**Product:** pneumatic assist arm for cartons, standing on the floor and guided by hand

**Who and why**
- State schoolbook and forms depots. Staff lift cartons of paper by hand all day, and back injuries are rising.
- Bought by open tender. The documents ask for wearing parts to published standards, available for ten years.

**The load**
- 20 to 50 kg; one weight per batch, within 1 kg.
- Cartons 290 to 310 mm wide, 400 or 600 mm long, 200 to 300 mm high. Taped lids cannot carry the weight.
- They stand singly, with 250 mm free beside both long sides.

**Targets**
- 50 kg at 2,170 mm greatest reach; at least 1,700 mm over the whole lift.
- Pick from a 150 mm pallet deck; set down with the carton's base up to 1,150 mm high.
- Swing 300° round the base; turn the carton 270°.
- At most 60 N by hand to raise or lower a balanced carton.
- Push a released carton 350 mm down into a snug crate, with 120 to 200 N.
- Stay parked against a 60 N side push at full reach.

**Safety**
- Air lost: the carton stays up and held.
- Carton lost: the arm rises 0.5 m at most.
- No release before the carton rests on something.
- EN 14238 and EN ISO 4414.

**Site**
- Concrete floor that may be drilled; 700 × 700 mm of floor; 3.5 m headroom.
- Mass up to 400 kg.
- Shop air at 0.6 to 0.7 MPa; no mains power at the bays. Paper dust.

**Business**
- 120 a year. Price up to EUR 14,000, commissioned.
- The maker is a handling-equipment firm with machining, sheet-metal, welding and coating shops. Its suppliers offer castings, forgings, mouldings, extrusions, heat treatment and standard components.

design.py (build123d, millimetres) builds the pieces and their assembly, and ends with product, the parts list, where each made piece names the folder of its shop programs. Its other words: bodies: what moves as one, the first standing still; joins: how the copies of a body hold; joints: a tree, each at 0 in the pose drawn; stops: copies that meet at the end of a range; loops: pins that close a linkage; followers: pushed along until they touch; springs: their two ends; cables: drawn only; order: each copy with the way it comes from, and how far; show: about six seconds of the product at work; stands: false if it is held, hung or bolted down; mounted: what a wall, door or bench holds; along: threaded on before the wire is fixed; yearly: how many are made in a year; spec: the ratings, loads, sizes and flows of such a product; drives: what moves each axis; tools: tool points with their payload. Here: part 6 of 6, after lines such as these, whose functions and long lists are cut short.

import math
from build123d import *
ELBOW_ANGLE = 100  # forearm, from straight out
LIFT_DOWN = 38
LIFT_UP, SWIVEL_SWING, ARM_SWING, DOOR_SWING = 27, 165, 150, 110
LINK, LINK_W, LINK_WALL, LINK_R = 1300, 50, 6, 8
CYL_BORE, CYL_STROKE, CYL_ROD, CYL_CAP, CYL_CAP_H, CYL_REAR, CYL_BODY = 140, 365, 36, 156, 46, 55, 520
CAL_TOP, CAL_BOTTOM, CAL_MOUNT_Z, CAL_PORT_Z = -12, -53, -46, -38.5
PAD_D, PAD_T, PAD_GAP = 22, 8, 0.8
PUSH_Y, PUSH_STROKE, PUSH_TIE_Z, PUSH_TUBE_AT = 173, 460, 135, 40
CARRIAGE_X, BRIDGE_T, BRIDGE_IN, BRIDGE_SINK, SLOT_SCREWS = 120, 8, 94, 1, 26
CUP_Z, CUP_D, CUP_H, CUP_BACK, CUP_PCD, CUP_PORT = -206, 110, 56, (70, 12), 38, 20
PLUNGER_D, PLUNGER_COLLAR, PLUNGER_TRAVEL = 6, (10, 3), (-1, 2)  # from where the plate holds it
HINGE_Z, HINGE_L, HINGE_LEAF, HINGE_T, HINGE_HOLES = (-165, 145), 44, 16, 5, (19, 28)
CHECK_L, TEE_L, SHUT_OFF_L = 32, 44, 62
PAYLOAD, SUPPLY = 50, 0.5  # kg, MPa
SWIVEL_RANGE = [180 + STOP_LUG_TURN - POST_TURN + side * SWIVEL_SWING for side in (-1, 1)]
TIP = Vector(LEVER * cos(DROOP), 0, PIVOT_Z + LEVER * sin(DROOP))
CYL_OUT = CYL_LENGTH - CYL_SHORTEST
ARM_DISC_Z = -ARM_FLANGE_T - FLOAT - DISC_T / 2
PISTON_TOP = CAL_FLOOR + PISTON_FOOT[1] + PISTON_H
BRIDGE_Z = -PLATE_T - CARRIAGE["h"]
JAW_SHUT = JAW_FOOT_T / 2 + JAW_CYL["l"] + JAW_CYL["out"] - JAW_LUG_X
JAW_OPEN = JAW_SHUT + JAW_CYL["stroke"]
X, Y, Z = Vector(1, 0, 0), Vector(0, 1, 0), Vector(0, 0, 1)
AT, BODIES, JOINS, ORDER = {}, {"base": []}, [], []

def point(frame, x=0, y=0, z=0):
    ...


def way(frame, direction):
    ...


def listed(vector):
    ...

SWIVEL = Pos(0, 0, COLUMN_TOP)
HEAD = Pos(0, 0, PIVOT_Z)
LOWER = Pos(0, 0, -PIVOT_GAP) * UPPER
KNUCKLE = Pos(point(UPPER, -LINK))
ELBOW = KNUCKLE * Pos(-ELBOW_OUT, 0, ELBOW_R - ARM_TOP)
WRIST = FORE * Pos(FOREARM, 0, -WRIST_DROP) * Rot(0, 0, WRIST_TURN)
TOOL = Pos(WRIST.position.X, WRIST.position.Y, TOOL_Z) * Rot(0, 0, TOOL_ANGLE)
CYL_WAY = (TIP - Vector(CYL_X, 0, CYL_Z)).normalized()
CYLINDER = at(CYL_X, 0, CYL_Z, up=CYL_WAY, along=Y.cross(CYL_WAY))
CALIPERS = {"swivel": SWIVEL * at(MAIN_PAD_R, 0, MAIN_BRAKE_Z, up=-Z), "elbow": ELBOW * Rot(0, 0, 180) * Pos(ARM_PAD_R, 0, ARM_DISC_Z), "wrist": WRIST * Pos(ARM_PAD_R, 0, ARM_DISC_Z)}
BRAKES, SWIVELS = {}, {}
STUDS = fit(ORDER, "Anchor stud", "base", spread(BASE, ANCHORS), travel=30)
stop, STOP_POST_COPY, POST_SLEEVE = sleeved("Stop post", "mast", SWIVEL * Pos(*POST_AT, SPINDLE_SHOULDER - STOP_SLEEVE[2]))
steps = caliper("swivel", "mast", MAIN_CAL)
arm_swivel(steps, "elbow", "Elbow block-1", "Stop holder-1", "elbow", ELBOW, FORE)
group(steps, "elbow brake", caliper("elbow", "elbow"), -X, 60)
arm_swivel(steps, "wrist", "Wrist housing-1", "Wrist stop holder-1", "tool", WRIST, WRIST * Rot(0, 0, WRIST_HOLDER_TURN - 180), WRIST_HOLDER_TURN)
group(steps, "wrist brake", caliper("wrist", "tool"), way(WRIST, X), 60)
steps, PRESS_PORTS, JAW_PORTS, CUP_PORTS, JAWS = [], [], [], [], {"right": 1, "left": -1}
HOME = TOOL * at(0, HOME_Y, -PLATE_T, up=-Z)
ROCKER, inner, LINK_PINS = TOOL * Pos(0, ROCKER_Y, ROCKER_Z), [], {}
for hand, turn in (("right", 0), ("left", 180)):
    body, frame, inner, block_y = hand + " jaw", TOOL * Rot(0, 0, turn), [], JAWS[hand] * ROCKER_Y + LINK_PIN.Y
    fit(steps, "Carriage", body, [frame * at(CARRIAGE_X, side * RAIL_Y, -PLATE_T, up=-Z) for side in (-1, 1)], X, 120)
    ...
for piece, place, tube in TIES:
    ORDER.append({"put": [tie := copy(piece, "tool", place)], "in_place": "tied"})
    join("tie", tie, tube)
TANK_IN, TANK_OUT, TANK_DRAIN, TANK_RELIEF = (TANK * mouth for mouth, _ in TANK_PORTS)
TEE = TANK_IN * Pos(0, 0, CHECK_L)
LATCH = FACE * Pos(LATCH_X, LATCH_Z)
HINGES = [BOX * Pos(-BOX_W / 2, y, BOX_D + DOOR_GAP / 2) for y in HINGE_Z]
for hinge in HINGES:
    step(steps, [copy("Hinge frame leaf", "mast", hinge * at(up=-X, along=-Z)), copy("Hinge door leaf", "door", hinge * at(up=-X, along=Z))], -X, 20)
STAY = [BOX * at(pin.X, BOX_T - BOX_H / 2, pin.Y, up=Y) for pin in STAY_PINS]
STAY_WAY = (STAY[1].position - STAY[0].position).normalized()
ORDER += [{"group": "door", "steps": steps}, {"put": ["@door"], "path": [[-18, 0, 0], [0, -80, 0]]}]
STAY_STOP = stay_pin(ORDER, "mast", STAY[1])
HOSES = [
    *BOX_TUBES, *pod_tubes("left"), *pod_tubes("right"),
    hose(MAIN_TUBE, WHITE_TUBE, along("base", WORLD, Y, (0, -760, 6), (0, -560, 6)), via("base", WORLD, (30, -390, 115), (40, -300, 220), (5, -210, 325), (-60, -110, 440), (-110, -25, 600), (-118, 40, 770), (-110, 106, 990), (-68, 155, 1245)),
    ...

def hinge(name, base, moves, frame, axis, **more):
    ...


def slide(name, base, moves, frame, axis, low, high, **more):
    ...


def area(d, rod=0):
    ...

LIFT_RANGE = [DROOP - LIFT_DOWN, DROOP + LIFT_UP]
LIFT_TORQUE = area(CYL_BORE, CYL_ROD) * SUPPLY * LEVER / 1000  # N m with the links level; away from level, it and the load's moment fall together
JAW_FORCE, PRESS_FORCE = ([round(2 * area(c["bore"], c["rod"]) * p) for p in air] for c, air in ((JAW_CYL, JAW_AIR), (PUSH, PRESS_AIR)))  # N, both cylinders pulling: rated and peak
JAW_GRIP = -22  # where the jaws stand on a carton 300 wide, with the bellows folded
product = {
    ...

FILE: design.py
    "joints": [  # swivel, elbow and wrist stand plumb, so no weight moves them; they are swung by hand, and their air brakes park them
        hinge("swivel", "base", "mast", SWIVEL, Z, range=SWIVEL_RANGE),
        hinge("lift", "mast", "upper", HEAD, Y, range=LIFT_RANGE),
        hinge("lower link", "mast", "lower", LOWER, Y),
        hinge("level", "upper", "elbow", KNUCKLE, Y),
        hinge("cylinder tilt", "mast", "cylinder", CYLINDER, Y),
        slide("piston", "cylinder", "rod", CYLINDER, CYL_WAY, -CYL_OUT, CYL_STROKE - CYL_OUT),
        hinge("elbow", "elbow", "forearm", ELBOW, Z, range=[-ARM_SWING - ELBOW_ANGLE, ARM_SWING - ELBOW_ANGLE]),
        hinge("wrist", "forearm", "tool", WRIST, Z, range=[-ARM_SWING, ARM_SWING]),
        slide("press", "tool", "press", TOOL, -Z, 0, PUSH_STROKE, after={"right jaw": JAW_OPEN}),
        *[slide(hand + " jaw", "tool", hand + " jaw", TOOL * Pos(side * CARRIAGE_X, 0, BRIDGE_Z), way(TOOL, X * side), JAW_SHUT, JAW_OPEN) for hand, side in JAWS.items()],
        slide("plunger", "tool", "plunger", HOME, -Z, *PLUNGER_TRAVEL),
        hinge("rocker", "tool", "rocker", ROCKER, Z),
        *[hinge(hand + " link", hand + " jaw", hand + " link", pins[0], Z) for hand, pins in LINK_PINS.items()],
        *[slide(joint + " brake", brake["body"], joint + " piston", CALIPERS[joint], way(CALIPERS[joint], Z), 0, 2 * PAD_GAP) for joint, brake in BRAKES.items()],
        *[slide(joint + " float", "forearm", joint + " disc", frame * Pos(0, 0, ARM_DISC_Z), Z, 0, PAD_GAP) for joint, frame in zip(SWIVELS, (ELBOW, WRIST))],
        hinge("latch", "door", "latch", LATCH, Y, range=[0, 90], holds_by=["Latch handle-1", "Latch-1"]),
        hinge("door", "mast", "door", HINGES[0] * Pos(-HINGE_T), -Z, range=[0, DOOR_SWING], after={"latch": 90}, holds_by=["Latch tongue-1", "Keeper-1"]),
        hinge("stay", "door", "stay", STAY[0], Z),
    ],
    "loops": [{"between": ["lower", "elbow"], "at": listed(point(LOWER, -LINK)), "axis": [0, 1, 0]}, {"between": ["rod", "upper"], "at": listed(TIP), "axis": [0, 1, 0]},
              *[{"between": [hand + " link", "rocker"], "at": listed(pins[1].position), "axis": [0, 0, 1]} for hand, pins in LINK_PINS.items()],
              {"between": ["stay", "mast"], "type": "slot", "at": listed(STAY[1].position), "axis": [0, 0, 1], "along": listed(STAY_WAY)}],
    "stops": [
        *[{"joint": "swivel", "at": end, "between": [POST_SLEEVE, "Stop lug-1"]} for end in SWIVEL_RANGE],
        {"joint": "lift", "at": LIFT_RANGE[0], "between": ["Lower link tube-1", "Buffer-1"]}, {"joint": "lift", "at": LIFT_RANGE[1], "between": ["Upper link tube-1", "Buffer-2"]},
        *[{"joint": "elbow", "at": side * ARM_SWING - ELBOW_ANGLE, "between": SWIVELS["elbow"]["stop"]} for side in (-1, 1)],
        *[{"joint": "wrist", "at": side * ARM_SWING, "between": SWIVELS["wrist"]["stop"]} for side in (-1, 1)],
        *[{"joint": "press", "at": end, "between": ["Press cylinder rod-1", "Press cylinder-1"]} for end in (0, PUSH_STROKE)],
        *[{"joint": hand + " jaw", "at": end, "between": [f"Jaw cylinder rod-{k}", f"Jaw cylinder-{k}"]} for k, hand in enumerate(JAWS, 1) for end in (JAW_SHUT, JAW_OPEN)],
        *[{"joint": "plunger", "at": end, "between": ["Home valve plunger-1", "Home valve-1"]} for end in PLUNGER_TRAVEL],
        {"joint": "door", "at": DOOR_SWING, "between": ["Door stay-1", STAY_STOP]},
        *[{"joint": joint + " brake", "at": 0, "between": [brake["piston"], brake["case"]]} for joint, brake in BRAKES.items()],
        *[{"joint": joint + " brake", "at": 2 * PAD_GAP, "between": [brake["pad"], disc]} for (joint, brake), disc in zip(BRAKES.items(), ("Main disc-1", "Arm disc-1", "Arm disc-2"))],
        *[{"joint": joint + " float", "at": end, "between": [swivel["disc"], other]} for joint, swivel in SWIVELS.items() for end, other in ((0, swivel["bobbin"]), (PAD_GAP, BRAKES[joint]["fixed"]))],
    ],
    # Each arm disc hangs on its bobbins until the moving pad lifts it to the fixed pad. The home valve's plunger follows the press plate out.
    "followers": [*[{"joint": joint + " float", "between": [swivel["disc"], BRAKES[joint]["pad"]], "toward": -1} for joint, swivel in SWIVELS.items()],
                  {"joint": "plunger", "between": ["Home valve plunger-1", "Press plate-1"], "toward": 1}],
    "springs": [{"copy": brake["spring"], "from": [joint + " piston", listed(point(CALIPERS[joint], z=PISTON_TOP))], "to": [brake["body"], listed(point(CALIPERS[joint], z=CAL_TOP))]} for joint, brake in BRAKES.items()],
    "drives": [  # lift and brakes: rated at 0.5 MPa, peak at 0.7 MPa; press plate and jaws: by their regulators
        {"joint": "lift", "by": ["Lift cylinder barrel-1", "Lift cylinder rod-1"], "rated": round(LIFT_TORQUE), "peak": round(1.4 * LIFT_TORQUE), "speed": 11},
        {"joint": "press", "by": ["Press cylinder-1", "Press cylinder rod-1"], "rated": PRESS_FORCE[0], "peak": PRESS_FORCE[1], "speed": 150},
        {"joint": "right jaw", "by": ["Jaw cylinder-1", "Jaw cylinder rod-1"], "rated": JAW_FORCE[0], "peak": JAW_FORCE[1], "speed": 50},
        *[{"joint": joint + " brake", "by": [brake["case"], brake["piston"]], "rated": round(area(brake["bore"]) * SUPPLY), "peak": round(1.4 * area(brake["bore"]) * SUPPLY), "speed": 5} for joint, brake in BRAKES.items()],
    ],
    "tools": [{"on": "Upper plate-1", "at": listed(point(TOOL, z=CUP_Z)), "payload_kg": PAYLOAD}],
    "cables": HOSES,
    "order": ORDER,
    "show": [
        {"move": {"right jaw": JAW_OPEN, "lift": -18}, "seconds": 0.9},
        {"move": {"right jaw": JAW_GRIP}, "seconds": 0.5},
        {"move": {"lift": 34, "swivel": 70, "elbow": -130, "wrist": 80}, "seconds": 2},
        {"move": {"lift": 10}, "seconds": 0.8},
        {"move": {"right jaw": JAW_OPEN}, "seconds": 0.4},
        {"move": {"press": 400}, "seconds": 0.8},
        {"move": {"press": 0, "swivel": 0, "lift": 0, "elbow": 0, "wrist": 0}, "seconds": 1.6},
    ],
    "stands": False,
    "mounted": ["Floor plate-1", *STUDS],
    "spec": {"grams": 310000 + 23000,
             "loads": [{"on": "Upper plate-1", "newtons": round(PAYLOAD * 9.81), "way": [0, 0, -1]}],
             "work": [{"drive": "lift", "by": "fluid", "out": "level", "travel": LIFT_DOWN + LIFT_UP, "rated": round(1000 * LIFT_TORQUE)}],
             "flows": [{"of": "air", "bar": 7, "in": listed(point(TEE, z=TEE_L - 5)), "out": listed(point(TANK_OUT, z=SHUT_OFF_L - 5)), "bore": 8}]},
}
